**Background**

Data-centre technicians mount 1U servers in 19-inch four-post racks and pull them out for service. They often work alone, in narrow aisles, without tools. We need a tool-less slide rail kit that ships with a volume server: one pair of rails, with the members that go on the server.

**Goals**

- Fit posts 610 to 914 mm apart, measured between their front faces, without tools or loose fasteners.
- Fit both square 9.5 mm and round 7.1 mm rack holes, in posts 1.5 to 3 mm thick.
- Carry a 30 kg server whose centre of mass lies 350 mm behind the front faces of the front posts when it is closed.
- Let the server come out at least 450 mm, with a pull of no more than 120 N.
- Lock the server both ways when fully out, even when it is pulled out at 1 m/s.
- Withstand 250 N sideways at the front of the extended server.
- Need no more than 20 N at any release.
- Have no left and right versions.

**Constraints**

- Rack to EIA-310: hole columns 465.1 mm apart, 450 mm between posts, one unit 44.45 mm high.
- Server 426 mm wide. Each side has three studs, 55, 347 and 489 mm behind the front faces of the front posts when it is closed, with 10 mm heads, 7.8 mm necks and collars 1.2 mm high.
- The server's M5 retaining screw enters the middle hole of the unit.
- Our cable arm clips to flat ends 37 mm wide and 1.2 mm thick, at the rear of both the fixed and the moving members.
- Kit mass at most 3 kg.
- Dry indoor air, 10 to 40 °C; a few dozen service pulls in its life.
- 100,000 kits a year. This is a cheap product, and cost matters greatly.
- The maker is a sheet-metal presser. Its line has no welding, and assembly is by hand at simple stations.

The designer's answer:

## Twelve millimetres a side

The rack leaves (450 − 426)/2 = 12 mm between server and post. The inner rail stands 1.2 mm off the server, on the studs' collars, and is 7.2 mm deep. With 0.15 mm of play and 1.2 mm of sheet, the outside of the track lies 9.75 mm from the server. A front bracket of the same thickness brings this to 10.95 mm, so it passes the post with 1.05 mm to spare. Everything must also fit one 44.45 mm unit.

## What the extended server does to the rails

Each rail carries 150 N. At full travel the centre of mass is about 160 mm ahead of the front post.

- The inner rail bears at the track's mouth and at its own rear end, about 213 mm apart. The rear contact carries 150 × 165/213 = 116 N and the mouth 266 N.
- Bending in the inner rail at the mouth is 116 × 213 = 24.7 N·m. With a section modulus of about 290 mm³ that gives 85 MPa.
- In a 610 mm rack the front pegs carry 150 × (610 + 160)/610 = 189 N.
- With the server closed in a 914 mm rack, a point load at the centre of mass is a safe bound: 150 × 350 × 564/914 = 32 N·m. The track's modulus is about 570 mm³, so it sees 57 MPa.

EN 10346 sets no yield strength for DX51D, but such sheet usually yields above 200 MPa, so 1.2 mm is enough for the long members under the server alone. For things set on an extended server, IEC 62368-1 adds half its weight and 330 N, 480 N here. The inner rail then sees 85 × 780/300 = 221 MPa, so it is of S250GD, which yields at 250 MPa or more.

## Choices that set the layout

| Question | Option that loses | Chosen |
|---|---|---|
| How the server slides | Balls run more lightly, but need cages and hard raceways for a few dozen pulls | Greased sheet on sheet: at a friction of 0.12, 2 × (116 + 266) × 0.12 = 92 N |
| How the length adjusts | A slotted rear bracket needs screws and a tool | The track telescopes through a rear channel |
| What guides the server | A short track that hands over to the channel leaves a step of 1.35 mm (sheet plus play) | One 767 mm track guides the rail from end to end |
| Two hole shapes | A fixed stepped peg holds the flange 5.5 mm off a round-hole post | Sprung stepped pegs |
| Holding the front post | A spring alone gives 6 N against 60 N, half the allowed pull | A spring closes the latch, and solid seats hold it |

## Reaching 610 to 914 mm

The channel ends 522 mm ahead of the rear post and the bracket is 83 mm long, so the rail closes to 605 mm. A lug on the track meets a tongue in the channel at 928 mm. That leaves 14 mm beyond the longest rack, enough to bring 11 mm pegs round a 3 mm post. At 914 mm, track and channel overlap by 371 mm. The raised rib along the channel gives the lug its room.

## One peg for two holes

Each peg has an 8.9 mm square step and a 6.8 mm round tip. In a square hole the step carries the load. A round hole pushes the step back 5.5 mm into its block, and the tip carries. The flange can reach the post either way. Two pegs 31.75 mm apart leave the middle hole to the M5 screw. A pushed-in pair pushes back with 2 × 1.5 = 3 N, less than the 6 N of the front latch.

## Gripping the front post

The pegs enter from the front, and a sliding latch closes behind the post. A fingertip through a 12.5 mm hole lifts the latch's tail, and the latch is then drawn back against its spring. Two rivet heads drop into a second pair of seats and hold it open, 15 mm back. This leaves 4 mm between peg tips and nose for the post.

The spring pulls 4.9 N at rest and 13 N when open. Its wire then sees 8 × 13 × 4.2/(π × 0.6³) = 644 MPa in the coils. Bending at the hooks is twice that, 1,290 MPa before the addition for their curvature, and the wire's grade must be chosen for it. The working seats have two steps: a deep one for posts up to about 2.1 mm and a shallow one for posts up to 3 mm.

## Snapping on to the rear post

The rear end is simply pushed on. The post's edge runs up two ramps and swings a yoke aside, and a T-shaped spring then lifts two barbs 2.5 mm past the edge. The pivot lies further outward than the barbs, so a pull draws them in deeper. A thumb on the pad frees them.

## Catching the server at full travel

A spring leaf on the inner rail has a 6 mm window that drops over a 4 mm bridge at the track's mouth. The 2 mm difference gives the leaf 2 ms at 1 m/s; I estimate that it needs 1.5 ms. The window is 506 mm behind the rail's front end, which gives 511 mm of travel.

Stopping 30 kg from 1 m/s also means taking up 15 J. At 1,000 MPa the leaves' side strips, 2 × 7.4 × 52 = 770 mm³, store 770 × 1000²/(2 × 190,000) = 2,000 N·mm, or 2 J; the rest could tear the locks and drop the server. Each rail needs a buffer that gives only once the leaf has dropped in, since friction leaves 28 N of the allowed pull, and only above the 290 N of a side push (below), so over at most 7.5 J/290 N = 26 mm of travel. Its room, and whether leaf, tongue and front latch can hold its force, must still be checked.

A side push of 250 N loads the two locks with 250 × 512/442 = 290 N, one pushing and one pulling. The same leaf carries a tongue that drops in front of the head of the rearmost server stud and blocks it.

## Materials and processes at 100,000 kits a year

| Pieces | Material | Process | What it asks of the shape |
|---|---|---|---|
| Track and channel; inner rail | Galvanised DX51D; galvanised S250GD, both 1.2 mm | Progressive die | One constant section; rounded running faces; holes clear of bends |
| Front bracket | DC01 steel, 1.2 mm, zinc-plated | Progressive die, barrel plating | Reliefs at the bends |
| Front latch; rear latch and forks | Galvanised DX51D, 1.5 mm; 1.2 mm | Progressive die | Bends in few directions |
| Leaf lock, T spring | Stainless 301, 1.0 and 0.5 mm | Progressive die in hard strip | Bend radii of four thicknesses |
| Peg blocks, pegs | Zinc | Die casting | Draft, thin even walls; the front block is tapped M5 |
| Rivets, spring stud | C10C steel, zinc-plated | Cold heading | Short upsets; the stud's groove is rolled |
| Peg springs | Stainless 304 | Coiling | Clear of solid when pressed |
| Latch springs | Spring steel, zinc flake | Coiling | A hook at each end |

Coil springs, castings and headed parts are bought to drawing. Riveting and staking replace welding. The working features of the outer and inner rails are symmetric about their centre lines, so one version of each serves both sides.

## Order of assembly

1. Put pegs and springs into each flange, cover them with the block and stake its studs.
2. Slide the front latch under the bracket's clips and set its two guide rivets.
3. Rivet a fork and the bracket to the track, set the spring stud and hook on the spring.
4. Pivot the rear latch on the channel and rivet on the T spring.
5. Grease the track and push it into the channel until the tongue snaps past the lug.
6. Rivet a leaf lock and a fork to each inner rail.

## Check against the brief

- **Rack depth, 610 to 914 mm:** met, 605 to 914 mm with 14 mm of extra stretch.
- **Holes and posts:** met. Step 8.9 mm, tip 6.8 mm; both latches take 3 mm posts.
- **One unit high:** met, 43.4 mm.
- **12 mm side room:** met. The rear latch's arms come closest, 11.6 mm from the server where they pass the post.
- **30 kg:** to be tested. The long members calculate at 85 MPa or less, but the lip at the track's mouth takes 266 N on a short contact, and its local bending must still be worked out. The added 480 N makes these 221 MPa and 692 N, and the test must include it.
- **Travel of 450 mm:** met, 511 mm, and still 485 mm if the buffers take 26 mm.
- **Pull of 120 N:** to be tested. The 92 N depends on the grease staying in place.
- **Locking at 1 m/s:** not met while nothing takes up the 15 J; the leaf's timing is to be tested.
- **250 N sideways:** to be tested. I estimate that a leaf buckles at about 650 N. The rails are weak sideways, so both locks must be in.
- **Releases under 20 N:** to be tested. The front spring pulls 13 N; I estimate 5 N at the rear pad and 7 N at each leaf, but about 20 N at the tab that frees the server's stud. That leaves no margin, so the tab's tongue must be made narrower.
- **No left and right versions:** met.
- **Studs, M5 screw, cable arm:** met. Keyholes are 10.5 and 8 mm wide, the front block is tapped M5 at the unit's middle hole, and the forks are 37 × 1.2 mm.
- **Mass of 3 kg:** met, by an estimate of 2.3 kg.
- **Dry air, 10 to 40 °C, a few dozen pulls:** zinc and stainless steel suit the air. The grease is still to be chosen, and wear to be tested.
- **Cost:** not costed; this needs quotes before the dies are ordered.

Four weak spots stay open. The fork on the track's tail stands out behind the rear post in racks shallower than about 789 mm, by 179 mm at 610 mm; the buyer must say whether there is room. A post just over 2.1 mm thick uses the shallow seat, which leaves nearly 2 mm of play that only the spring takes up. The rear barbs stand 3.3 mm behind the flange's face, so a 1.5 mm post has 1.8 mm of play there, and in round holes the peg springs can push the flange off by that much. Unless the buyer agrees to both plays, seats and barbs need finer steps. The T spring works at an estimated 900 MPa, so its strip must be full hard. As that yields at about 965 MPa, the stress must be worked out exactly.

The model below has no buffers yet. They must be worked out and added before the kit is released, as without them a server could fall.

design.py (build123d, millimetres) builds the pieces and their assembly, and ends with product, the parts list, where each made piece names the folder of its shop programs. Its other words: bodies: what moves as one, the first standing still; joins: how the copies of a body hold; joints: a tree, each at 0 in the pose drawn; stops: copies that meet at the end of a range; springs: their two ends; order: each copy with the way it comes from, and how far; show: about six seconds of the product at work; stands: false if it is held, hung or bolted down; mounted: what a wall, door or bench holds; bends: pressed aside as the other moves; limbs: a latch, tab or flap that bends as part of its piece; carries: the load of its use; yearly: how many are made in a year; spec: the ratings, loads, sizes and flows of such a product; tools: tool points with their payload. Part 1 of 2:

FILE: design.py
"""Tool-less friction slide rail kit for a 1U server.

In every sheet piece x runs toward the front of the rack, y across the rail, and z outward from the inner rail's back.
Rear and front pieces have x = 0 on the face that meets their post.
"""
from math import atan2, cos, degrees, dist, radians, sin, sqrt, tan

from build123d import *


T, R, SLIDE_R, PLAY = 1.2, 1.2, 1, 0.15  # sheet, inner bend radius, the same at the running faces, sliding play a side
RELIEF, CORNER = 1.5, 0.6
SIDES = (1, -1)

# The server: the inner rails stand off its walls, on its studs' collars and their own dimples, which leaves room for the forks
SERVER_W, STAND_OFF, STUD_HEAD_D = 426, T, 10

# 19-inch rack, EIA-310: holes 9.5 square or 7.1 round in columns 465.1 apart, 450 between the posts
PEG_Y, PEG_Z, POST_Z = 31.75 / 2, (465.1 - SERVER_W) / 2 - STAND_OFF, (450 - SERVER_W) / 2 - STAND_OFF
SPANS = (745, 740)
SPAN_MAX = 928  # a 914 rack, and the stretch that takes the front pegs round its post
FLANGE_W, FLANGE_FOOT, FLANGE_TOP, PEG_HOLE, SCREW_HOLE = 43.4, 11.3, 25.1, 9.1, 5.5
FLANGE_RISE = R + 0.35  # from the web to the end of the bend's reliefs

# Sprung pegs and their blocks
PEG_SQUARE, PEG_TIP_D, PEG_OUT, PEG_STROKE = 8.9, 6.8, 11, 5.5
PEG_COLLAR, PEG_COLLAR_L, PEG_BORE, PEG_BORE_L, TIP_CORE, TIP_CORE_L = 10.6, 6.5, 5.3, 9, 3.6, 7.5
BLOCK_W, BLOCK_H, BLOCK_L, BAR_H, BAR_L, BOSS_W = 11.6, 13.4, 13, 11.4, 2, 10
FOOT_Y, FOOT_L, FOOT_T = 2.5, 11, 2
POCKET_W, POCKET_H, POCKET_L = 9.8, 11.5, PEG_COLLAR_L + PEG_STROKE
STAKE_Y, STAKE_D, BOSS_THREAD = 7, 3, 5
STAKE_PLAY = 0.2  # over a block's studs: it takes up the scatter between their cast pitch and the flange's punched one
PEG_SPRING_D, PEG_SPRING_WIRE, PEG_SPRING_L = 4.2, 0.35, PEG_BORE_L + PEG_STROKE
DRAFT, CORE_DRAFT, CAST_R = 1.2, 1.8, 0.3

# Rivets
RIVET_D, LOCK_RIVET_D, FLUSH_D = 2.5, 3, 4
HOLE_PLAY, SINK = 0.1, 0.8  # over the shank; depth of a countersink

# Inner rail
INNER_L, INNER_W, INNER_H = 724, 30.4, 7.2
INNER_WALL, BEAD_Z = INNER_W / 2 - T - 2 * SLIDE_R, INNER_H - T - SLIDE_R  # outer face of its wall, middle of its bead
LEAD_IN = 9  # the beads run out over this length at the rail's rear end, and the track's lips at its mouth
KEYHOLES = (241, 383, 675)  # narrow ends
KEY_D, KEY_W, KEY_L = 10.5, 8, 10.5
INNER_DIMPLES, INNER_HOLE_X, INNER_HOLE_D = (64.5, 194), 606, 5
END_LIP_X, END_LIP_L, END_LIP_GAP, END_LIP_H = 708, 6.5, 5, 2.1
L_SLOT = [(x, y, CORNER) for x, y in ((8.5, 3), (22, 3), (22, 0), (15, 0), (15, -3), (8.5, -3))]

# Leaf lock, in the inner rail's coordinates
LOCK_T, LOCK_R, LOCK_W, LOCK_TIP_W, LOCK_END, LOCK_ROOT, LOCK_KNEE, LOCK_BAR = 1, 4, 19.2, 9, 301, 281, 223, 212.5
LOCK_BASE, LOCK_CREST = T + LOCK_T / 2, INNER_H + PLAY - LOCK_T / 2  # the strip's middle; its crest rubs on the track
LOCK_LINE = [(LOCK_END, LOCK_BASE), (LOCK_ROOT, LOCK_BASE), (LOCK_KNEE, LOCK_CREST), (210.5, LOCK_CREST), (205, 3.7)]
LOCK_WINDOW_X, LOCK_WINDOW = 218, (6, 9.2)  # takes the track's catch, with room to drop over it while the server runs on, and locks both ways
LOCK_SLITS, LOCK_TONGUE_W, LOCK_SLIT = (229.5, LOCK_ROOT + 1), 9.4, 1.2
STUD_TONGUE_X = (KEYHOLES[0] + STUD_HEAD_D / 2 + 0.2, 275.5)  # its tip, which butts on the head of the server's stud, and its bend
STUD_TONGUE_RISE = (LOCK_CREST - LOCK_BASE) * (LOCK_ROOT - STUD_TONGUE_X[1]) / (LOCK_ROOT - LOCK_KNEE)
STUD_TONGUE_LINE = [*LOCK_LINE[:2], (STUD_TONGUE_X[1], LOCK_BASE + STUD_TONGUE_RISE), (STUD_TONGUE_X[0], LOCK_BASE)]
TAB_W, TAB_SLOPE = 3.6, STUD_TONGUE_RISE / (STUD_TONGUE_X[1] - STUD_TONGUE_X[0])
TAB_LINE = [*[(x, LOCK_BASE + TAB_SLOPE * (x - STUD_TONGUE_X[0])) for x in (249, 251)], (256, 3.9)]
LOCK_RIVETS, LOCK_PINS, LOCK_PIN_D, LOCK_PIN_H = [(287.5, -1), (296.5, 1)], [(292, s * 5.5) for s in SIDES], 2.4, 0.6

# Cable-arm fork, from its tips
FORK_W, FORK_HOOK, FORK_PRONG, FORK_NOTCH, FORK_BRIDGE, FORK_SHANK, FORK_END = 37, 11, 7.5, 19.5, 24.5, 20, 6
FORK_REACH, FORK_HOLE_Y = 31.5, 5.5  # its rivets
INNER_FORK_X, TRACK_FORK_X = 14.5, -757  # the same rivets on the inner rail and on the track

# Track. It runs through the channel and carries the inner rail from end to end. Its lips are turned down, so the rail's walls bear on formed faces
TRACK_W, TRACK_TOP = 38, INNER_H + PLAY + T
TRACK_X, TRACK_H = (TRACK_FORK_X - FORK_END, 4), TRACK_TOP - (BEAD_Z - PLAY - T)
LIP_Y, LIP_Z, LIP_FOOT = INNER_WALL + PLAY + SLIDE_R + T, BEAD_Z - PLAY - T - SLIDE_R, 1.2  # middle of a lip's bend, and its edge
LOCATORS, LOCATOR_D = (-77, -41), 3
CATCH_X, CATCH, CATCH_H = -0.5, (4, 8.4), 1.1  # a bridge at the mouth, square to the front and to the rear

# Rear channel
CHANNEL_X, CHANNEL_W, CHANNEL_H = (44, 522), TRACK_W + 2 * (T + PLAY), TRACK_H + 2 * (T + PLAY)
CHANNEL_TOP, CHANNEL_LIP = TRACK_TOP + PLAY + T, 14.5
RIB_H, RIB_CREST, RIB_FOOT, SHOULDER, RIB_HOLE_X, RIB_HOLE_D = 1.5, 7.5, 9.5, 12, 512, 5
WEB_Z, RIB_Z, RIB_TOP = CHANNEL_TOP - T / 2, CHANNEL_TOP - T / 2 + RIB_H, CHANNEL_TOP + RIB_H
RIB_LINE = [(-SHOULDER, WEB_Z), (-RIB_FOOT, WEB_Z), (-RIB_CREST, RIB_Z), (RIB_CREST, RIB_Z), (RIB_FOOT, WEB_Z), (SHOULDER, WEB_Z)]
CROSS_X, CROSS, CROSS_H = 45, (1.8, 10), 0.6
TONGUE_X, TONGUE_W, TONGUE_SLIT, TONGUE_DIP = (447.5, 501.5), 7.2, 1.2, 0.3  # it is set down from its root
TONGUE_LINE = [(TONGUE_X[1], RIB_Z), (TONGUE_X[1] - 1, RIB_Z), (460.5, RIB_Z - TONGUE_DIP), (456.5, TRACK_TOP + T / 2), (TONGUE_X[0], TRACK_TOP + T / 2)]
DIMPLE_X, DIMPLE_L, DIMPLE_W, DIMPLE_H = 472, 8, 2.6, 0.5
LUG_X, LUG_L, LUG_W, LUG_H = TONGUE_X[0] - SPAN_MAX, 8, 10, 1  # lanced in the track, it meets the tongue
LUG_FLAT = LUG_L + LUG_H * (sqrt(2) - 1)
REAR_END, FLANGE_ROOT = T + R + RELIEF, 14  # the shoulders end here, and the flange rises from the rib's crest
REAR_W, EAR_X, EAR_Y, EAR_TOP = TRACK_W, (31.5, 41.5), TRACK_W / 2 + PLAY, 19
EAR_ROOT = EAR_Y - T - R - CORNER

# Rear latch. Pressed, its pad lies level between the track and the edge of the post
PIVOT_X, PIVOT_Z, PIVOT_D, PIVOT_TAIL, SWING = 36.5, 15, 4, 3, 4.5
ARM_Y, ARM_FOOT, ARM_UNDER, HEEL_Z = EAR_Y + PLAY, 3, 13.3, 4.5
HOOK_X, HOOK_TOP, THROAT_Z = -3.3, POST_Z + 2.5, POST_Z - 0.4  # for a post up to 3 thick
PAD_X, PAD_TOP, PAD_HOLE, PAD_HOLE_Y = (-25, -18), CHANNEL_TOP, 3, 13
RAMP_L, RAMP_H = 7, 5.8  # the post pushes the latch aside by these ramps

# T spring
TEE_T, TEE_R, TEE_X, TEE_ARM, TEE_STEM, TEE_ROOT, TEE_TIP = 0.5, 2, (23.5, 40.5), 5, 10, 5.8, ARM_Y + T
TEE_LINE = [(-TEE_TIP, ARM_UNDER - TEE_T / 2), (-TEE_ROOT, RIB_TOP + TEE_T / 2), (TEE_ROOT, RIB_TOP + TEE_T / 2), (TEE_TIP, ARM_UNDER - TEE_T / 2)]
TEE_RIVETS, TEE_TIP_W, TEE_TAPER = [(27.5, 0), (36.5, 0)], 3, 7

# Front latch. Its nose leans forward, so the spring rocks its tail down and the guide rivets drop into seats in bracket and track
STROKE, LIFT, LEAN = 15.5, 3.2, 1.5  # its tilt when lifted out of the seats
BRACKET_TOP, SLIDER_T = TRACK_TOP + T, 1.5
SLIDER_Z, SLIDER_TAIL, SLIDER_W, NOSE_W, GRIP_TOP, NOSE_TOP = BRACKET_TOP + 0.05, -63.5, 37.2, 21.6, 20.5, 24
SLIDER_MID, SLIDER_TOP = SLIDER_Z + SLIDER_T / 2, SLIDER_Z + SLIDER_T
SLIDER_LINE = [(SLIDER_TAIL + SLIDER_T / 2, GRIP_TOP), (SLIDER_TAIL + SLIDER_T / 2, SLIDER_MID),
               (-SLIDER_T / 2 - (NOSE_TOP - SLIDER_MID) * tan(radians(LEAN)), SLIDER_MID), (-SLIDER_T / 2, NOSE_TOP)]
WAIST = [(-38.5, SLIDER_W / 2, 5), (-26, NOSE_W / 2, 12)]
GUIDE_X, GUIDE_Y, GUIDE_D, GUIDE_SHANK, GUIDE_L, GUIDE_PLAY = -45, 11, 5, 3, 2.2, 0.6
# The seats, from and to how far a guide rivet is drawn back: one step for posts up to 2.1 thick, one for posts up to 3, and held open
THIN_POST, THICK_POST, HELD_OPEN = (-0.3, 2.6), (-0.3, 4), (15, 16.7)
GUIDE_FOOT, GUIDE_NECK = 0.5, 4  # the rivet's head is a dovetail, which hooks under the bracket to hold the latch open
HOOK_ROOM = (HELD_OPEN[0] - 0.5, HELD_OPEN[1])  # the track's seat under that hook
PUSH_X, PUSH_D = -58, 12.5  # a finger lifts the latch out of its seats through this hole, from inside the rack
SEAT_X, SEAT_L, SEAT_W, SEAT_R, SEAT_H = -43.5, 12, 7.4, 2, 0.6
WINDOW = [(-56, 1.5, 1), (-52, 4.75, 1), (-38, 4.75, 1), (-34.5, 1.5, 1)]
SIDE_SLOT_X, SIDE_SLOT_Y, SIDE_SLOT = -13.5, 7.5, (12, 1.8)
STUD_X, STUD_D, STUD_SLOT, STUD_COLLAR, STUD_TOP, GROOVE_Z, GROOVE_D, GROOVE_W = -28, 5, 5.6, 7.5, 17.8, 16.2, 3.2, 1
SLOT_RUN = STROKE + (NOSE_TOP - SLIDER_TOP) * sin(radians(LIFT))

# Latch spring, from the far side of the post in the grip to the far side of the stud
SPRING_D, SPRING_WIRE, ANCHOR_Z, ANCHOR_W = 4.8, 0.6, 18.5, 2.2
EYE_R, SPRING_EYES = (SPRING_D - SPRING_WIRE) / 2, [(SLIDER_TAIL + 1.4, ANCHOR_Z), (STUD_X - 0.2, GROOVE_Z)]
SPRING_L, SPRING_TILT = dist(*SPRING_EYES) + SPRING_D, degrees(atan2(ANCHOR_Z - GROOVE_Z, SPRING_EYES[1][0] - SPRING_EYES[0][0]))

# Front bracket
BRACKET_L, BRACKET_FOOT = 83, CHANNEL_TOP - CHANNEL_H
BRACKET_RIVETS, BRACKET_NOTCH = [(-69.5, 11), (-69.5, -11), (-47, 0)], 4
WALL_ROOT, WALL_END = CHANNEL_W / 2 - T - R - CORNER, -R - RELIEF
CLIP_X, CLIP_Y, CLIP_R, CLIP_LEG, CLIP_Z = (-60, -52), SLIDER_W / 2, 0.6, 2.5, 15
CLIP_LINE = [(0, BRACKET_TOP - T / 2), (CLIP_Y + CLIP_R + T / 2, BRACKET_TOP - T / 2), (CLIP_Y + CLIP_R + T / 2, CLIP_Z + T / 2), (CLIP_Y - CLIP_LEG, CLIP_Z + T / 2)]
SLIT_X, SLIT_Y, SIGHT_X, SIGHT = -14.5, 13.5, -20, 4

LOW, FROM_LEFT = (Align.CENTER, Align.MIN), (Align.MIN, Align.CENTER)
UPRIGHT, FLIP = (Align.CENTER, Align.CENTER, Align.MIN), (180, 0, 0)


def bent(*points, t=T, r=R):
    """Section of a bent strip, from the corners of its middle line."""
    with BuildSketch() as section:
        with BuildLine():
            FilletPolyline(*points, radius=r + t / 2)
        trace(line_width=t)
    return section.sketch


def hemmed(width, height, top, lip):
    """C section with both edges hemmed under."""
    with BuildSketch() as section, Locations((0, top - height / 2)):
        SlotOverall(width, height)
        SlotOverall(width - 2 * T, height - 2 * T, mode=Mode.SUBTRACT)
        Rectangle(2 * lip, height, align=(Align.CENTER, Align.MAX), mode=Mode.SUBTRACT)
    return section.sketch


def symmetric(half):
    return half + [(x, -y, *r) for x, y, *r in reversed(half)]


def outline(corners):
    """A face from its corners; a third number rounds that corner."""
    with BuildSketch() as shape:
        Polygon(*[c[:2] for c in corners], align=None)
        for x, y, *r in corners:
            if r:
                fillet(shape.vertices().sort_by_distance((x, y, 0))[0], r[0])
    return shape.sketch


def turned(profile):
    with BuildPart() as piece:
        with BuildSketch(Plane.XZ):
            add(outline(profile))
        revolve(axis=Axis.Z)
    return piece.part


def sunk_hole(shank, play=HOLE_PLAY):
    """A countersunk rivet hole through one sheet, down from z = 0. Its mouth is the same whatever the play."""
    r, mouth = (shank + play) / 2, (shank + HOLE_PLAY) / 2 + SINK
    return turned([(0, 0), (0, -T), (r, -T), (r, r - mouth), (mouth, 0)])


def drafted(d, length, angle):
    return Solid.make_cone(d / 2, d / 2 - length * tan(radians(angle)), length)


def emboss(length, width, r, height):
    """A raised pad with walls at 45 degrees, on z = 0."""
    with BuildPart() as pad:
        with BuildSketch():
            RectangleRounded(length + 2 * height, width + 2 * height, r + height)
        extrude(amount=height, taper=45)
    return pad.part


def peg_flange(web_top, way, width):
    """The flange that meets a post, bent up from a web that runs off along x in this way."""
    root = web_top + FLANGE_RISE
    with BuildPart() as flange:
        with BuildSketch(Plane.XZ):
            add(bent((T / 2 + way * (T / 2 + R + RELIEF), web_top - T / 2), (T / 2, web_top - T / 2), (T / 2, root)))
        extrude(amount=width / 2, both=True)
        with BuildSketch(Plane.YZ):
            with Locations((0, FLANGE_FOOT)):
                RectangleRounded(FLANGE_W, FLANGE_TOP - FLANGE_FOOT, 1, align=LOW)
            Rectangle(width + 2 * RELIEF, root, align=LOW, mode=Mode.SUBTRACT)
            with Locations((PEG_Y, PEG_Z), (-PEG_Y, PEG_Z)):
                RectangleRounded(PEG_HOLE, PEG_HOLE, CORNER, mode=Mode.SUBTRACT)
            with Locations((0, PEG_Z)):
                Circle(SCREW_HOLE / 2, mode=Mode.SUBTRACT)
        extrude(amount=T)
        with Locations([Location((0, s * STAKE_Y, PEG_Z), (0, -90, 0)) for s in SIDES]):
            add(sunk_hole(STAKE_D, STAKE_PLAY), mode=Mode.SUBTRACT)
    return flange.part


def run_out(angle, at, start, way):
    """Cutters for a bend about a line along x, and for its twin: a slanted edge of the blank winds through each over LEAD_IN."""
    with BuildPart() as cutter:
        with BuildLine():
            Helix(LEAD_IN * 360 / angle, LEAD_IN, SLIDE_R + T / 2)
        with BuildSketch(Plane.XZ), Locations((SLIDE_R + T / 2, 0)):
            Rectangle(T + SLIDE_R, 2 * LEAD_IN, align=(Align.CENTER, Align.MAX))
        sweep(is_frenet=True)
    one = Plane(at, start, (way, 0, 0)) * cutter.part
    return [one, one.mirror(Plane.XZ)]


def guide_seats(*runs):
    with BuildSketch() as seats:
        for start, end in runs:
            with Locations([(GUIDE_X - (start + end) / 2, s * GUIDE_Y) for s in SIDES]):
                SlotOverall(end - start + GUIDE_D, GUIDE_D + 2 * GUIDE_PLAY)
    return seats.sketch


def make_track():
    mid, web, lip, hem, root = TRACK_TOP - T / 2, TRACK_TOP - T, LIP_Y - SLIDE_R - T / 2, LIP_Z + SLIDE_R + T / 2, LUG_X - LUG_L
    with BuildPart() as track:
        with BuildSketch(Plane.YZ.offset(TRACK_X[0])):
            add(hemmed(TRACK_W, TRACK_H, TRACK_TOP, LIP_Y + 1))
            add([bent((s * (LIP_Y + 1), hem), (s * lip, hem), (s * lip, LIP_FOOT), r=SLIDE_R) for s in SIDES])
        extrude(amount=TRACK_X[1] - TRACK_X[0])
        # Lead-in at the mouth
        add(run_out(90, (TRACK_X[1], -LIP_Y, LIP_Z), (0, 0, 1), -1), mode=Mode.SUBTRACT)
        with Locations((TRACK_X[1] - LEAD_IN / 2, 0, 0)):
            Box(LEAD_IN, TRACK_W, LIP_Z, align=UPRIGHT, mode=Mode.SUBTRACT)
        with Locations([Location((x, y, web), FLIP) for x, y in BRACKET_RIVETS + [(STUD_X, 0)]]):
            add(sunk_hole(FLUSH_D), mode=Mode.SUBTRACT)
        with Locations([(TRACK_FORK_X, s * FORK_HOLE_Y, TRACK_TOP) for s in SIDES]):
            add(sunk_hole(RIVET_D), mode=Mode.SUBTRACT)
        with BuildSketch(Plane.XY.offset(web)):
            add(guide_seats(THIN_POST, HOOK_ROOM))
            with Locations([(x, 0) for x in LOCATORS]):
                Circle(LOCATOR_D / 2)
            with Locations((PUSH_X, 0)):
                Circle(PUSH_D / 2)
            with Locations((CATCH_X, 0)):
                Rectangle(*CATCH)
            with Locations((root, 0)):
                Rectangle(LUG_FLAT, LUG_W, align=FROM_LEFT)
        extrude(amount=T, mode=Mode.SUBTRACT)
        # Catch
        with BuildSketch(Plane.YZ.offset(CATCH_X)):
            end, crown = CATCH[1] / 2, CATCH[1] / 2 - CATCH_H
            Polygon((-end, web), (-crown, web - CATCH_H), (crown, web - CATCH_H), (end, web),
                    (end, TRACK_TOP), (crown, TRACK_TOP - CATCH_H), (-crown, TRACK_TOP - CATCH_H), (-end, TRACK_TOP), align=None)
        extrude(amount=CATCH[0] / 2, both=True)
        # Lug
        with BuildSketch(Plane.XZ):
            add(bent((root - 1, mid), (root, mid), (root + LUG_H, mid + LUG_H), (LUG_X, mid + LUG_H), r=0.1))
        extrude(amount=LUG_W / 2, both=True)
    return track.part

def make_rear_channel():
    ear, neck = EAR_Y - T / 2, EAR_X[0] - RELIEF
    with BuildPart() as channel:
        with BuildSketch(Plane.YZ.offset(CHANNEL_X[0])):
            add(hemmed(CHANNEL_W, CHANNEL_H, CHANNEL_TOP, CHANNEL_LIP))
        extrude(amount=CHANNEL_X[1] - CHANNEL_X[0])
        # The web runs on to the rear post, with two ears for the latch's pivots
        with BuildSketch(Plane.XY.offset(CHANNEL_TOP - T)):
            add(outline(symmetric([(REAR_END, REAR_W / 2), (neck, REAR_W / 2), (neck, EAR_ROOT), (CHANNEL_X[0], EAR_ROOT)])))
        extrude(amount=T)
        with BuildSketch(Plane.YZ.offset(EAR_X[0])):
            add(bent((-ear, EAR_TOP), (-ear, WEB_Z), (ear, WEB_Z), (ear, EAR_TOP)))
        extrude(amount=EAR_X[1] - EAR_X[0])
        fillet(channel.edges().filter_by(Axis.Y).filter_by_position(Axis.Z, EAR_TOP - 0.1, EAR_TOP + 0.1), 2)
        with Locations(Location((PIVOT_X, 0, PIVOT_Z), (90, 0, 0))):
            Hole((PIVOT_TAIL + HOLE_PLAY) / 2)
        # Rib, and the flange that rises from it
        Box(2 * CHANNEL_X[1], 2 * SHOULDER, RIB_TOP, align=UPRIGHT, mode=Mode.SUBTRACT)
        with BuildSketch(Plane.YZ.offset(REAR_END)):
            add(bent(*RIB_LINE))
        extrude(amount=CHANNEL_X[1] - REAR_END)
        add(peg_flange(RIB_TOP, 1, FLANGE_ROOT))
        with Locations([Location((x, y, RIB_TOP - T), FLIP) for x, y in TEE_RIVETS]):
            add(sunk_hole(RIVET_D), mode=Mode.SUBTRACT)
        for z, mode in ((RIB_TOP - T, Mode.ADD), (RIB_TOP, Mode.SUBTRACT)):
            with Locations(Location((CROSS_X, 0, z), FLIP)):
                add(emboss(*CROSS, CORNER, CROSS_H), mode=mode)
        # Tongue: its tip bears on the track and stops the lug
        with Locations((TONGUE_X[0] - TONGUE_SLIT, 0, RIB_Z)):
            Box(TONGUE_X[1] - TONGUE_X[0] + TONGUE_SLIT, TONGUE_W + 2 * TONGUE_SLIT, T, align=(Align.MIN, Align.CENTER, Align.CENTER), mode=Mode.SUBTRACT)
        with BuildSketch(Plane.XZ):
            add(bent(*TONGUE_LINE))
        extrude(amount=TONGUE_W / 2, both=True)
        for z, mode in ((RIB_TOP, Mode.ADD), (RIB_TOP - T, Mode.SUBTRACT)):
            with Locations((DIMPLE_X, 0, z - TONGUE_DIP)):
                add(emboss(DIMPLE_L, DIMPLE_W, CORNER, DIMPLE_H), mode=mode)
        with Locations((RIB_HOLE_X, 0)):
            Hole(RIB_HOLE_D / 2)
    return channel.part


def pressed(x, z, *r):
    """Where a point of the shut rear latch lies when the latch is pressed."""
    x, z, a = x - PIVOT_X, z - PIVOT_Z, radians(SWING)
    return PIVOT_X + x * cos(a) - z * sin(a), PIVOT_Z + x * sin(a) + z * cos(a), *r


def arm_profile():
    """Side arm of the pressed rear latch (x, z): barb, throat under the post, rest under the flange, eye, heel that stops on the hem,
    notch for the spring, and the ramp that leads the pad under the post."""
    bend, rise, notch, rear, front = PAD_TOP - T - R, T + BLOCK_L + 1, TEE_X[0] - 1, PAD_X[0] - T, PAD_X[1] + T
    upper = [(HOOK_X, HOOK_TOP), (HOOK_X, THROAT_Z), (PLAY, THROAT_Z), (PLAY, FLANGE_FOOT), (rise, FLANGE_FOOT), (rise + 3, EAR_TOP, 2), (EAR_X[1] + 1, EAR_TOP, 4)]
    lower = [(EAR_X[0], HEEL_Z, 1), (EAR_X[0], ARM_UNDER, CORNER), (notch, ARM_UNDER, CORNER), (notch, ARM_FOOT, 2)]
    tip = rear - 1 - RAMP_L
    return [(PAD_X[0], bend), (PAD_X[1], bend), (PAD_X[1], bend - CORNER), (front, bend - CORNER), (front, PAD_TOP),
            *[pressed(*p) for p in upper], (CHANNEL_X[0], HEEL_Z + 1, CORNER), *[pressed(*p) for p in lower],
            (PAD_X[1], 0), (tip, PAD_TOP - RAMP_H - 2, 1), (tip, PAD_TOP - RAMP_H), (rear - 1, PAD_TOP), (rear, PAD_TOP), (rear, bend - CORNER), (PAD_X[0], bend - CORNER)]


def make_rear_latch():
    """Drawn pressed; it is fitted turned back by its swing."""
    mid, wall, bend = PAD_TOP - T / 2, ARM_Y + T / 2, PAD_TOP - T - R
    with BuildPart() as latch:
        with BuildSketch(Plane.YZ.offset(PAD_X[0])):
            add(bent((-wall, bend - 1), (-wall, mid), (wall, mid), (wall, bend - 1)))
        extrude(amount=PAD_X[1] - PAD_X[0])
        with Locations([(sum(PAD_X) / 2, s * PAD_HOLE_Y) for s in SIDES]):
            Hole(PAD_HOLE / 2)
        with BuildSketch(Plane.XZ.offset(wall), Plane.XZ.offset(-wall)):
            add(outline(arm_profile()))
            with Locations((PIVOT_X, PIVOT_Z)):
                Circle((PIVOT_D + PLAY) / 2, mode=Mode.SUBTRACT)
        extrude(amount=T / 2, both=True)
    return latch.part


def make_t_spring():
    with BuildPart() as spring:
        with BuildSketch(Plane.YZ.offset(TEE_X[0])):
            add(bent(*TEE_LINE, t=TEE_T, r=TEE_R))
        extrude(amount=TEE_ARM)
        with BuildSketch():
            add(outline(symmetric([(TEE_X[1], TEE_TAPER), (TEE_X[0] + TEE_ARM, TEE_TAPER), (TEE_X[0] + TEE_TIP_W, TEE_TIP + 0.1), (TEE_X[0] - 1, TEE_TIP + 0.1)])))
        extrude(amount=EAR_TOP, mode=Mode.INTERSECT)
        with BuildSketch(Plane.XY.offset(RIB_TOP)), Locations((TEE_X[0], 0)):
            RectangleRounded(TEE_X[1] - TEE_X[0], TEE_STEM, 1, align=FROM_LEFT)
        extrude(amount=TEE_T)
        with Locations(TEE_RIVETS):
            Hole((RIVET_D + HOLE_PLAY) / 2)
    return spring.part


def push_hole():
    """The finger's hole in the front bracket, and the notch that runs into it."""
    with BuildSketch() as hole:
        with Locations((-BRACKET_L - 1, 0)):
            Rectangle(BRACKET_L + 1 + PUSH_X, BRACKET_NOTCH, align=FROM_LEFT)
        with Locations((PUSH_X, 0)):
            Circle(PUSH_D / 2)
    return hole.sketch


def make_front_bracket():
    mid, wall = BRACKET_TOP - T / 2, CHANNEL_W / 2 - T / 2
    with BuildPart() as bracket:
        with BuildSketch(Plane.YZ.offset(-BRACKET_L)):
            add(bent((-wall, BRACKET_FOOT), (-wall, mid), (wall, mid), (wall, BRACKET_FOOT)))
        extrude(amount=BRACKET_L + WALL_END)
        add(peg_flange(BRACKET_TOP, -1, 2 * WALL_ROOT))
        # Clips that keep the latch's tail on the bracket and guide it, bent up out of the walls
        with Locations([(sum(CLIP_X) / 2, s * (WALL_ROOT + 5)) for s in SIDES]):
            Box(CLIP_X[1] - CLIP_X[0] + 2 * RELIEF, 10, BRACKET_TOP, align=UPRIGHT, mode=Mode.SUBTRACT)
        with BuildSketch(Plane.YZ.offset(CLIP_X[0])):
            add([bent(*[(s * y, z) for y, z in CLIP_LINE], r=CLIP_R) for s in SIDES])
        extrude(amount=CLIP_X[1] - CLIP_X[0])
        with BuildSketch(Plane.XY.offset(BRACKET_TOP)):
            add([guide_seats(THICK_POST, HELD_OPEN), push_hole()])
            with Locations([(SLIT_X, s * (SLIT_Y + 5)) for s in SIDES]):
                Rectangle(RELIEF, 10)
            with Locations((SIGHT_X, 0)):
                RectangleRounded(SIGHT, SIGHT, CORNER)
            with Locations((LOCATORS[1], 0)):
                Circle(LOCATOR_D / 2)
            with Locations((STUD_X, 0)):
                Circle((FLUSH_D + HOLE_PLAY) / 2)
        extrude(amount=-T - R - CORNER, mode=Mode.SUBTRACT)
        with Locations([(x, y, BRACKET_TOP) for x, y in BRACKET_RIVETS]):
            add(sunk_hole(FLUSH_D), mode=Mode.SUBTRACT)
    return bracket.part


def anchor_notch():
    """One of two notches (z, y) in the front latch's grip; the spring hooks round the post between them."""
    neck, low, high = ANCHOR_W / 2, ANCHOR_Z - 0.8, ANCHOR_Z + 0.8
    return [(GRIP_TOP, neck + 0.5), (high, neck + 0.5), (high, neck), (low, neck), (low, neck + 2.2), (GRIP_TOP, neck + 2.2)]


def make_front_latch():
    with BuildPart() as latch:
        with BuildSketch(Plane.XZ):
            add(bent(*SLIDER_LINE, t=SLIDER_T, r=SLIDER_T))
        extrude(amount=SLIDER_W / 2, both=True)
        with BuildSketch():
            add(outline(symmetric([(SLIDER_TAIL, SLIDER_W / 2), *WAIST, (T, NOSE_W / 2)])))
            add(outline(symmetric(WINDOW)), mode=Mode.SUBTRACT)
            with Locations((STUD_X + SLOT_RUN / 2, 0)):
                SlotCenterToCenter(SLOT_RUN, STUD_SLOT, mode=Mode.SUBTRACT)
            with Locations([(SIDE_SLOT_X, s * SIDE_SLOT_Y) for s in SIDES]):
                SlotOverall(*SIDE_SLOT, mode=Mode.SUBTRACT)
        extrude(amount=FLANGE_TOP, mode=Mode.INTERSECT)
        with BuildSketch(Plane.YZ.offset(SLIDER_TAIL)):
            add([outline([(s * y, z) for z, y in anchor_notch()]) for s in SIDES])
        extrude(amount=SLIDER_T, mode=Mode.SUBTRACT)
        with Locations(Location((0, 0, PEG_Z), (0, 90 + LEAN, 0))):
            Hole(SCREW_HOLE / 2, 2 * T)
        # Raised seats of the guide rivets
        for z, mode in ((SLIDER_TOP, Mode.ADD), (SLIDER_Z, Mode.SUBTRACT)):
            with Locations([(SEAT_X, s * GUIDE_Y, z) for s in SIDES]):
                add(emboss(SEAT_L, SEAT_W, SEAT_R, SEAT_H), mode=mode)
        with Locations([(GUIDE_X, s * GUIDE_Y) for s in SIDES]):
            Hole((GUIDE_SHANK + HOLE_PLAY) / 2)
    return latch.part


def make_inner_rail():
    wall, bead = INNER_WALL - T / 2, INNER_WALL + SLIDE_R
    with BuildPart() as rail:
        with BuildSketch(Plane.YZ):
            with Locations((bead, BEAD_Z), (-bead, BEAD_Z)):
                Circle(SLIDE_R + T)
                Circle(SLIDE_R, mode=Mode.SUBTRACT)
            Rectangle(2 * INNER_W, BEAD_Z, align=LOW, mode=Mode.SUBTRACT)
            add(bent((-wall, BEAD_Z), (-wall, T / 2), (wall, T / 2), (wall, BEAD_Z), r=SLIDE_R))
        extrude(amount=INNER_L)
        add(run_out(180, (0, -bead, BEAD_Z), (0, 1, 0), 1), mode=Mode.SUBTRACT)
        with BuildSketch():
            with Locations([(x + KEY_L / 2, 0) for x in KEYHOLES]):
                SlotCenterToCenter(KEY_L, KEY_W)
            with Locations([(x + KEY_L, 0) for x in KEYHOLES]):
                Circle(KEY_D / 2)
            with Locations((INNER_HOLE_X, 0)):
                Circle(INNER_HOLE_D / 2)
            with Locations([(INNER_FORK_X, s * FORK_HOLE_Y) for s in SIDES]):
                Circle((RIVET_D + HOLE_PLAY) / 2)
            with Locations([(END_LIP_X, s * (END_LIP_GAP + END_LIP_H + 1.5 * T) / 2) for s in SIDES]):
                Rectangle(END_LIP_L, END_LIP_H + T / 2)
            add(outline(L_SLOT))
        extrude(amount=T, mode=Mode.SUBTRACT)
        with Locations([Location(at, FLIP) for at in LOCK_RIVETS]):
            add(sunk_hole(LOCK_RIVET_D), mode=Mode.SUBTRACT)
        # Dimples that stand on the server's wall
        for z, mode in ((0, Mode.ADD), (T, Mode.SUBTRACT)):
            with Locations([Location((x, 0, z), FLIP) for x in INNER_DIMPLES]):
                Cone(INNER_HOLE_D / 2, INNER_HOLE_D / 2 - STAND_OFF, STAND_OFF, align=UPRIGHT, mode=mode)
        # Two lips bent up at the front end
        with Locations([(END_LIP_X, s * (END_LIP_GAP + T) / 2) for s in SIDES]):
            Box(END_LIP_L, T, T + END_LIP_H, align=UPRIGHT)
        # Half-sheared pins that locate the leaf lock
        with Locations(LOCK_PINS):
            Cylinder(LOCK_PIN_D / 2, T + LOCK_PIN_H, align=UPRIGHT)
            Cylinder(LOCK_PIN_D / 2, LOCK_PIN_H, align=UPRIGHT, mode=Mode.SUBTRACT)
    return rail.part


def lock_slits():
    """The H between the leaf lock's side strips, the pad that a finger presses, and the tongue that holds the server's stud."""
    inside, outside, tip = LOCK_TONGUE_W / 2, LOCK_TONGUE_W / 2 + LOCK_SLIT, STUD_TONGUE_X[0]
    return symmetric([(tip, inside), (LOCK_SLITS[1], inside), (LOCK_SLITS[1], outside), (LOCK_SLITS[0], outside), (LOCK_SLITS[0], inside), (tip - LOCK_SLIT, inside)])


def make_leaf_lock():
    with BuildPart() as lock:
        with BuildSketch(Plane.XZ):
            add(bent(*LOCK_LINE, t=LOCK_T, r=LOCK_R))
        extrude(amount=LOCK_W / 2, both=True)
        with BuildSketch():
            add(outline(symmetric([(0, LOCK_TIP_W / 2), (LOCK_BAR, LOCK_TIP_W / 2), (LOCK_BAR, LOCK_W / 2, 1), (LOCK_END, LOCK_W / 2, 1)])))
            add(outline(symmetric(lock_slits()[2:6])), mode=Mode.SUBTRACT)
            with Locations((LOCK_WINDOW_X, 0)):
                Rectangle(*LOCK_WINDOW, mode=Mode.SUBTRACT)
            with Locations(LOCK_RIVETS):
                Circle((LOCK_RIVET_D + HOLE_PLAY) / 2, mode=Mode.SUBTRACT)
            with Locations(LOCK_PINS):
                Circle(LOCK_PIN_D / 2 + HOLE_PLAY, mode=Mode.SUBTRACT)
        extrude(amount=TRACK_TOP, mode=Mode.INTERSECT)
        # Tongue, which drops onto the rail behind the head of the server's stud, and the tab that lifts it
        with BuildSketch(Plane.XZ):
            add(bent((LOCK_SLITS[1], LOCK_BASE), *STUD_TONGUE_LINE[1:], t=LOCK_T, r=LOCK_R))
        extrude(amount=LOCK_TONGUE_W / 2, both=True)
        with BuildSketch(), Locations((TAB_LINE[0][0], 0)):
            Rectangle(TAB_LINE[-1][0] - TAB_LINE[0][0] + 2 * LOCK_SLIT, TAB_W + 2 * LOCK_SLIT, align=FROM_LEFT)
        extrude(amount=TRACK_TOP, mode=Mode.SUBTRACT)
        with BuildSketch(Plane.XZ):
            add(bent(STUD_TONGUE_LINE[-1], *TAB_LINE[1:], t=LOCK_T, r=LOCK_R))
        extrude(amount=TAB_W / 2, both=True)
    return lock.part


def fork_outline():
    edge = FORK_W / 2
    return symmetric([(FORK_NOTCH, edge - FORK_PRONG, CORNER), (FORK_HOOK, edge - FORK_PRONG, CORNER), (FORK_HOOK, edge - FORK_HOOK, CORNER),
                      (0, edge - FORK_HOOK, 1), (0, edge, 3), (FORK_BRIDGE, edge, 1), (FORK_BRIDGE, FORK_SHANK / 2, 1), (FORK_REACH + FORK_END, FORK_SHANK / 2, 2)])


def make_arm_fork():
    with BuildPart() as fork:
        with BuildSketch():
            add(outline(fork_outline()))
        extrude(amount=T)
        with Locations([Location((FORK_REACH, s * FORK_HOLE_Y), FLIP) for s in SIDES]):
            add(sunk_hole(RIVET_D), mode=Mode.SUBTRACT)
    return fork.part


def make_peg_block(front):
    """Stands on the back of a flange, z = 0. The front one has an M5 boss for the server's retaining screw, the rear one two feet."""
    with BuildPart() as block:
        with BuildSketch():
            Rectangle(BAR_H, 2 * PEG_Y)
        extrude(amount=BAR_L, taper=2 * DRAFT)
        with BuildSketch():
            with Locations((0, PEG_Y), (0, -PEG_Y)):
                RectangleRounded(BLOCK_H, BLOCK_W, 1.2)
            if front:
                RectangleRounded(BOSS_W, BOSS_W, 1.2)
        extrude(amount=BLOCK_L, taper=DRAFT)
        if not front:
            with BuildSketch(), Locations([((BAR_H - FOOT_T) / 2 + CAST_R, s * (FOOT_Y + PEG_Y) / 2) for s in SIDES]):
                RectangleRounded(FOOT_T, PEG_Y - FOOT_Y, CAST_R)
            extrude(amount=FOOT_L, taper=DRAFT)
        with BuildSketch(), Locations((0, PEG_Y), (0, -PEG_Y)):
            RectangleRounded(POCKET_H, POCKET_W, 0.8)
        extrude(amount=POCKET_L, taper=CORE_DRAFT, mode=Mode.SUBTRACT)
        fillet(block.edges().filter_by_position(Axis.Z, POCKET_L - 0.1, POCKET_L + 0.1), CAST_R)
        Hole((BOSS_THREAD if front else SCREW_HOLE) / 2)
        # Studs, their ends staked flush in the flange's countersinks
        with Locations([Location((0, s * STAKE_Y, -T), FLIP) for s in SIDES]):
            add(sunk_hole(STAKE_D, play=0))
    return block.part

def make_peg():
    """Round tip for a 7.1 hole, square step for a 9.5 hole (EIA-310); its collar lies behind the flange, above z = 0."""
    with BuildPart() as peg:
        with BuildSketch():
            RectangleRounded(PEG_COLLAR, PEG_SQUARE, 0.8)
        extrude(amount=PEG_COLLAR_L, taper=DRAFT)
        with BuildSketch(-Plane.XY):
            RectangleRounded(PEG_SQUARE, PEG_SQUARE, 0.8)
        extrude(amount=T + PEG_STROKE, taper=DRAFT)
        with Locations(Location((0, 0, -T - PEG_STROKE), FLIP)):
            add(drafted(PEG_TIP_D, PEG_OUT - PEG_STROKE, DRAFT))
        chamfer(peg.faces().sort_by(Axis.Z)[0].edges(), CORNER)
        # Cored tip, and the bore for the spring
        with Locations((0, 0, -T - PEG_OUT)):
            add(drafted(TIP_CORE, TIP_CORE_L, CORE_DRAFT), mode=Mode.SUBTRACT)
        with Locations(Location((0, 0, PEG_COLLAR_L), FLIP)):
            add(drafted(PEG_BORE, PEG_BORE_L, CORE_DRAFT), mode=Mode.SUBTRACT)
        fillet(peg.edges().filter_by(GeomType.CIRCLE).filter_by_position(Axis.Z, -PEG_STROKE, -T), CAST_R)
    return peg.part


def make_coil(outer, wire, length):
    with BuildPart() as coil:
        Cylinder(outer / 2, length, align=UPRIGHT)
        Hole(outer / 2 - wire)
    return coil.part


def make_latch_spring():
    with BuildPart() as spring:
        with Locations((0, 0, 2 * EYE_R)):
            add(make_coil(SPRING_D, SPRING_WIRE, SPRING_L - 4 * EYE_R))
        with Locations([(0, 0, z) for z in (SPRING_D / 2, SPRING_L - SPRING_D / 2)]):
            Torus(EYE_R, SPRING_WIRE / 2, rotation=(90, 0, 0))
        with Locations([(0, 0, z) for z in (SPRING_D - SPRING_WIRE / 2, SPRING_L - SPRING_D + SPRING_WIRE / 2)]):
            Cylinder(SPRING_WIRE / 3, 2 * EYE_R, rotation=(0, 90, 0))
    return spring.part


def make_spring_stud():
    """Rivets bracket to track, limits the front latch's lift by its collar, and takes the spring's eye in its groove."""
    foot, collar, post = TRACK_TOP - T, SLIDER_TOP + (STUD_COLLAR / 2 - STUD_X) * tan(radians(LIFT)) + 0.05, FLUSH_D / 2
    low, high, rim = GROOVE_Z - GROOVE_W / 2, GROOVE_Z + GROOVE_W / 2, collar + 0.8
    return turned([(0, foot), (post + SINK, foot), (post, foot + SINK), (post, BRACKET_TOP), (STUD_D / 2, BRACKET_TOP), (STUD_D / 2, collar),
                   (STUD_COLLAR / 2, collar), (STUD_COLLAR / 2, rim, 0.3), (post, rim), (post, low), (GROOVE_D / 2, low), (GROOVE_D / 2, high),
                   (post, high), (post, STUD_TOP, 0.3), (0, STUD_TOP)])


def make_guide_rivet():
    """Its head, under z = 0, is the bolt that drops into the seats."""
    shank, head, tail = GUIDE_SHANK / 2, GUIDE_L + SEAT_H, SLIDER_T + 0.6
    return turned([(0, -head), (GUIDE_D / 2, -head, 0.2), (GUIDE_D / 2, GUIDE_FOOT - head), (GUIDE_NECK / 2, 0), (shank, 0),
                   (shank, SLIDER_T), (2 * shank, SLIDER_T), (2 * shank, tail, 0.3), (0, tail)])


def make_pivot_rivet():
    """Its shoulder stands on the ear, z = 0, and leaves the arm free."""
    shank, arm, head, tail = PIVOT_TAIL / 2, T + 2 * PLAY, 0.8 * PIVOT_D, -T - 0.9
    return turned([(0, tail), (1.5 * shank, tail, 0.3), (1.5 * shank, -T), (shank, -T), (shank, 0), (PIVOT_D / 2, 0), (PIVOT_D / 2, arm),
                   (head, arm), (head, arm + 1, 0.3), (0, arm + 1)])


def make_flush_rivet():
    """Countersunk rivet, flush at both ends; its tail is spread on a mandrel inside the track."""
    shank, grip = FLUSH_D / 2, 2 * T
    return turned([(0, 0), (shank + SINK, 0), (shank, SINK), (shank, grip - SINK), (shank + SINK, grip), (shank, grip), (0, grip - 0.4)])


def make_sunk_rivet(d, grip):
    """Countersunk rivet, flush at z = 0, with its tail upset."""
    shank, tail = d / 2, 0.8 * d
    return turned([(0, 0), (shank + SINK, 0), (shank, SINK), (shank, grip), (tail, grip), (tail, grip + 0.8, 0.4), (0, grip + 0.8)])


REARS = [Pos(0, 0, -LIP_FOOT), Pos(4, -64.5, -LIP_FOOT)]
FRONTS = [rear * Pos(span, 0, 0) for rear, span in zip(REARS, SPANS)]
INNERS = [Pos(15, -133, STAND_OFF), Pos(14, -179, STAND_OFF)]
ON_FLANGE = Pos(T, 0, PEG_Z) * Rot(0, 90, 0)
SHUT = Pos(PIVOT_X, 0, PIVOT_Z) * Rot(0, SWING, 0) * Pos(-PIVOT_X, 0, -PIVOT_Z)
HOOKED = Pos(SPRING_EYES[0][0], 0, ANCHOR_Z) * Rot(0, 90 + SPRING_TILT, 90) * Pos(0, 0, -SPRING_D / 2)
PEGS = [end * ON_FLANGE * Pos(0, s * PEG_Y, 0) for end in FRONTS + REARS for s in SIDES]

if __name__ == "__main__":
    track, front_bracket, front_latch, front_block = make_track(), make_front_bracket(), make_front_latch(), make_peg_block(True)
    channel, rear_latch, rear_block = make_rear_channel(), make_rear_latch(), make_peg_block(False)
    inner, lock, fork, t_spring, peg = make_inner_rail(), make_leaf_lock(), make_arm_fork(), make_t_spring(), make_peg()
    peg_spring, latch_spring = make_coil(PEG_SPRING_D, PEG_SPRING_WIRE, PEG_SPRING_L), make_latch_spring()
    stud, guide, pivot, flush = make_spring_stud(), make_guide_rivet(), make_pivot_rivet(), make_flush_rivet()
    fork_rivet, lock_rivet, spring_rivet = make_sunk_rivet(RIVET_D, 2 * T), make_sunk_rivet(LOCK_RIVET_D, T + LOCK_T), make_sunk_rivet(RIVET_D, T + TEE_T)
    assembly = Compound(children=[
        *[at * channel for at in REARS],  # Rear channel
        *[at * ON_FLANGE * rear_block for at in REARS],  # Rear peg block
        *[at * SHUT * rear_latch for at in REARS],  # Rear latch
        *[at * Pos(PIVOT_X, s * EAR_Y, PIVOT_Z) * Rot(-90 * s, 0, 0) * pivot for at in REARS for s in SIDES],  # Pivot rivet
        *[at * t_spring for at in REARS],  # T spring
        *[at * Pos(x, y, RIB_TOP - T) * spring_rivet for at in REARS for x, y in TEE_RIVETS],  # Spring rivet
        *[at * track for at in FRONTS],  # Track
        *[at * Location((TRACK_FORK_X - FORK_REACH, 0, TRACK_TOP - T), FLIP) * fork for at in FRONTS],  # Arm fork
        *[at * Location((TRACK_FORK_X, s * FORK_HOLE_Y, TRACK_TOP), FLIP) * fork_rivet for at in FRONTS for s in SIDES],  # Fork rivet
        *[at * front_bracket for at in FRONTS],  # Front bracket
        *[at * Location((x, y, BRACKET_TOP), FLIP) * flush for at in FRONTS for x, y in BRACKET_RIVETS],  # Flush rivet
        *[at * ON_FLANGE * front_block for at in FRONTS],  # Front peg block
        *[at * front_latch for at in FRONTS],  # Front latch
        *[at * Pos(GUIDE_X, s * GUIDE_Y, SLIDER_Z + SEAT_H) * guide for at in FRONTS for s in SIDES],  # Guide rivet
        *[at * Pos(STUD_X, 0, 0) * stud for at in FRONTS],  # Spring stud
        *[at * HOOKED * latch_spring for at in FRONTS],  # Latch spring
        *[at * peg for at in PEGS],  # Peg
        *[at * Pos(0, 0, POCKET_L - PEG_SPRING_L) * peg_spring for at in PEGS],  # Peg spring
        *[at * inner for at in INNERS],  # Inner rail
        *[at * lock for at in INNERS],  # Leaf lock
        *[at * Pos(x, y, 0) * lock_rivet for at in INNERS for x, y in LOCK_RIVETS],  # Lock rivet
        *[at * Pos(INNER_FORK_X - FORK_REACH, 0, -T) * fork for at in INNERS],  # Arm fork
        *[at * Pos(INNER_FORK_X, s * FORK_HOLE_Y, -T) * fork_rivet for at in INNERS for s in SIDES],  # Fork rivet
    ])


def made(folder, material="galvanised steel DX51D", finish="zinc steel", **more):
    return {"folder": folder, "material": material, "finish": finish, **more}


def copies(piece, n, count=2):
    """The nth set of this many copies."""
    return [f"{piece}-{(n - 1) * count + k + 1}" for k in range(count)]


def point(at, x=0, y=0, z=0):
    return list((at * Pos(x, y, z)).position)


def put(what, way, travel=15):
    return {"put": what if isinstance(what, list) else [what], "from": way, "travel": travel}


def slide(name, on, at, axis, low, high, moves=None, **more):
    return {"name": name, "type": "slide", "on": on, "moves": moves or name, "at": at, "axis": axis, "range": [low, high], **more}


UP, DOWN, FORWARD, BACK = [0, 0, 1], [0, 0, -1], [1, 0, 0], [-1, 0, 0]
SPAN_MIN, LOCK_PRESS, STUD_LIFT, TONGUE_LIFT = CHANNEL_X[1] + BRACKET_L, 1.4, 2.5, 1.3
bodies, joins, joints, stops, springs, bends, limbs, order = {}, [], [], [], [], [], [], []
for n, rear, front, inner_at, span in zip((1, 2), REARS, FRONTS, INNERS, SPANS):
    Channel, RearBlock, Yoke, Tee, Track, Fork, Front, FrontBlock, Slider, Stud, Coil, Inner, Lock = (f"{piece}-{n}" for piece in (
        "Rear channel", "Rear peg block", "Rear latch", "T spring", "Track", "Arm fork", "Front bracket", "Front peg block",
        "Front latch", "Spring stud", "Latch spring", "Inner rail", "Leaf lock"))
    guides, pivots, flushes, InnerFork = copies("Guide rivet", n), copies("Pivot rivet", n), copies("Flush rivet", n, 3), f"Arm fork-{n + 2}"
    bodies |= {
        f"channel {n}": [Channel, RearBlock, Tee, *pivots, *copies("Spring rivet", n), *copies("Peg spring", n + 2)],
        f"track {n}": [Track, Fork, Front, FrontBlock, Stud, Coil, *flushes, *copies("Fork rivet", n), *copies("Peg spring", n)],
        f"front latch {n}": [Slider, *guides],
        f"rear latch {n}": [Yoke],
        f"inner rail {n}": [Inner, Lock, InnerFork, *copies("Lock rivet", n), *copies("Fork rivet", n + 2)]}
    joins += [[rivet, upset_on, "stake"] for rivets, upset_on in (
        ([Stud, *flushes], Track), (guides, Slider), (pivots, Channel), (copies("Spring rivet", n), Tee), (copies("Lock rivet", n), Lock),
        (copies("Fork rivet", n), Fork), (copies("Fork rivet", n + 2), Inner)) for rivet in rivets]
    joints += [
        slide(f"depth {n}", f"channel {n}", point(rear, CHANNEL_X[1], 0, TRACK_TOP), FORWARD, SPAN_MIN - span, SPAN_MAX - span, f"track {n}"),
        {"name": f"front latch {n}", "type": "turn-slide", "on": f"track {n}", "moves": f"front latch {n}", "at": point(front, 0, 0, NOSE_TOP),
         "axis": BACK, "about": [0, 1, 0], "range": {"slide": [0, STROKE], "turn": [0, LIFT]}, "after": {f"front latch {n}.turn": LIFT}},
        {"name": f"rear latch {n}", "type": "hinge", "on": f"channel {n}", "moves": f"rear latch {n}", "at": point(rear, PIVOT_X, 0, PIVOT_Z),
         "axis": [0, -1, 0], "range": [0, SWING], "holds_by": [Tee, Yoke]}]
    stops += [{"joint": joint.format(n), "at": at, "between": pair} for joint, at, pair in (
        ("depth {}", SPAN_MIN - span, [Front, Channel]), ("depth {}", SPAN_MAX - span, [Track, f"tongue {n}"]),
        ("front latch {}.slide", 0, [Slider, Front]), ("front latch {}.slide", STROKE, [Slider, Stud]),
        ("front latch {}.turn", 0, [Slider, Front]), ("front latch {}.turn", LIFT, [Slider, Stud]),
        ("rear latch {}", 0, [Yoke, Channel]), ("rear latch {}", SWING, [Yoke, Channel]))]
    springs.append({"copy": Coil, "from": [f"track {n}", point(front * HOOKED, z=SPRING_L)], "to": [f"front latch {n}", point(front * HOOKED)]})
    bends.append([Tee, Yoke])
    root, slit = point(inner_at, LOCK_ROOT, 0, LOCK_BASE), (LOCK_TONGUE_W + LOCK_SLIT) / 2
    limbs += [
        {"name": f"tongue {n}", "of": Channel, "box": [[TONGUE_X[0] - 0.5, -TONGUE_W / 2 - 0.5, INNER_H], [TONGUE_X[1], TONGUE_W / 2 + 0.5, RIB_TOP + 1]],
         "at": point(rear, TONGUE_X[1], 0, RIB_Z), "axis": [0, 1, 0], "range": [0, TONGUE_LIFT]},
        {"name": f"stud tongue {n}", "of": Lock, "box": [[STUD_TONGUE_X[0] - 0.5, -slit, 0], [LOCK_ROOT, slit, TRACK_TOP]], "at": root, "axis": [0, 1, 0], "range": [0, STUD_LIFT]},
        {"name": f"lock {n}", "of": Lock, "box": [[0, -LOCK_W, 0], [LOCK_ROOT, LOCK_W, TRACK_TOP]], "at": root, "axis": [0, -1, 0], "range": [0, LOCK_PRESS]}]
    pegging = {}
    for bracket, block, body, pair in ((Front, FrontBlock, f"track {n}", n), (Channel, RearBlock, f"channel {n}", n + 2)):
        joins.append([block, bracket, "stake"])
        pegging[bracket] = [put(what, FORWARD) for what in (copies("Peg", pair), copies("Peg spring", pair), block)]
        for k in (2 * pair - 1, 2 * pair):
            at = PEGS[k - 1]
            bodies[f"peg {k}"] = [f"Peg-{k}"]
            joints.append(slide(f"peg {k}", body, point(at), FORWARD, 0, PEG_STROKE))
            stops += [{"joint": f"peg {k}", "at": end, "between": [f"Peg-{k}", other]} for end, other in ((0, bracket), (PEG_STROKE, block))]
            springs.append({"copy": f"Peg spring-{k}", "from": [body, point(at, z=POCKET_L)], "to": [f"peg {k}", point(at, z=POCKET_L - PEG_SPRING_L)]})
    order += [
        {"group": f"bracket {n}", "steps": [{"put": [Front]}, *pegging[Front], put(Slider, BACK, 90), put(guides, DOWN)]},
        {"group": f"track {n}", "steps": [
            {"put": [Track]}, put(Fork, DOWN), put(copies("Fork rivet", n), UP), put(f"@bracket {n}", UP), put(flushes, UP), put(Stud, UP), put(Coil, UP)]},
        {"group": f"outer rail {n}", "steps": [
            {"put": [Channel]}, *pegging[Channel], put(Yoke, DOWN, 25), *[put(pivot, [0, s, 0]) for pivot, s in zip(pivots, SIDES)],
            put(Tee, UP), put(copies("Spring rivet", n), DOWN), put(f"@track {n}", FORWARD, 580)]},
        put(f"@outer rail {n}", UP, 30),
        {"group": f"inner rail {n}", "steps": [
            {"put": [Inner]}, put(Lock, UP), put(copies("Lock rivet", n), DOWN), put(InnerFork, DOWN), put(copies("Fork rivet", n + 2), DOWN)]},
        put(f"@inner rail {n}", UP, 30)]

OUT, TRAVEL = 780, SPANS[0] + CATCH_X - INNERS[0].position.X - LOCK_WINDOW_X
ACROSS = [Vector(0, rear.position.Y - inner.position.Y, rear.position.Z - inner.position.Z) for rear, inner in zip(REARS, INNERS)]
LINED_UP = {"line up 1": ACROSS[0].length, "line up 2": ACROSS[1].length}
joints += [
    slide("line up 1", "inner rail 2", point(INNERS[0]), list(ACROSS[0].normalized()), 0, ACROSS[0].length, "inner rail 1", loose=True, after={"server": OUT}),
    slide("line up 2", "channel 1", point(REARS[1]), list(-ACROSS[1].normalized()), 0, ACROSS[1].length, "channel 2", loose=True, after={"server": OUT}),
    slide("server", "channel 1", point(INNERS[1]), FORWARD, 0, OUT, "inner rail 2", loose=True, comes_out=True, after={**LINED_UP, "lock 1": LOCK_PRESS, "lock 2": LOCK_PRESS})]


def both(joint, value, freedom=""):
    return {f"{joint} {n}{freedom}": value for n in (1, 2)}
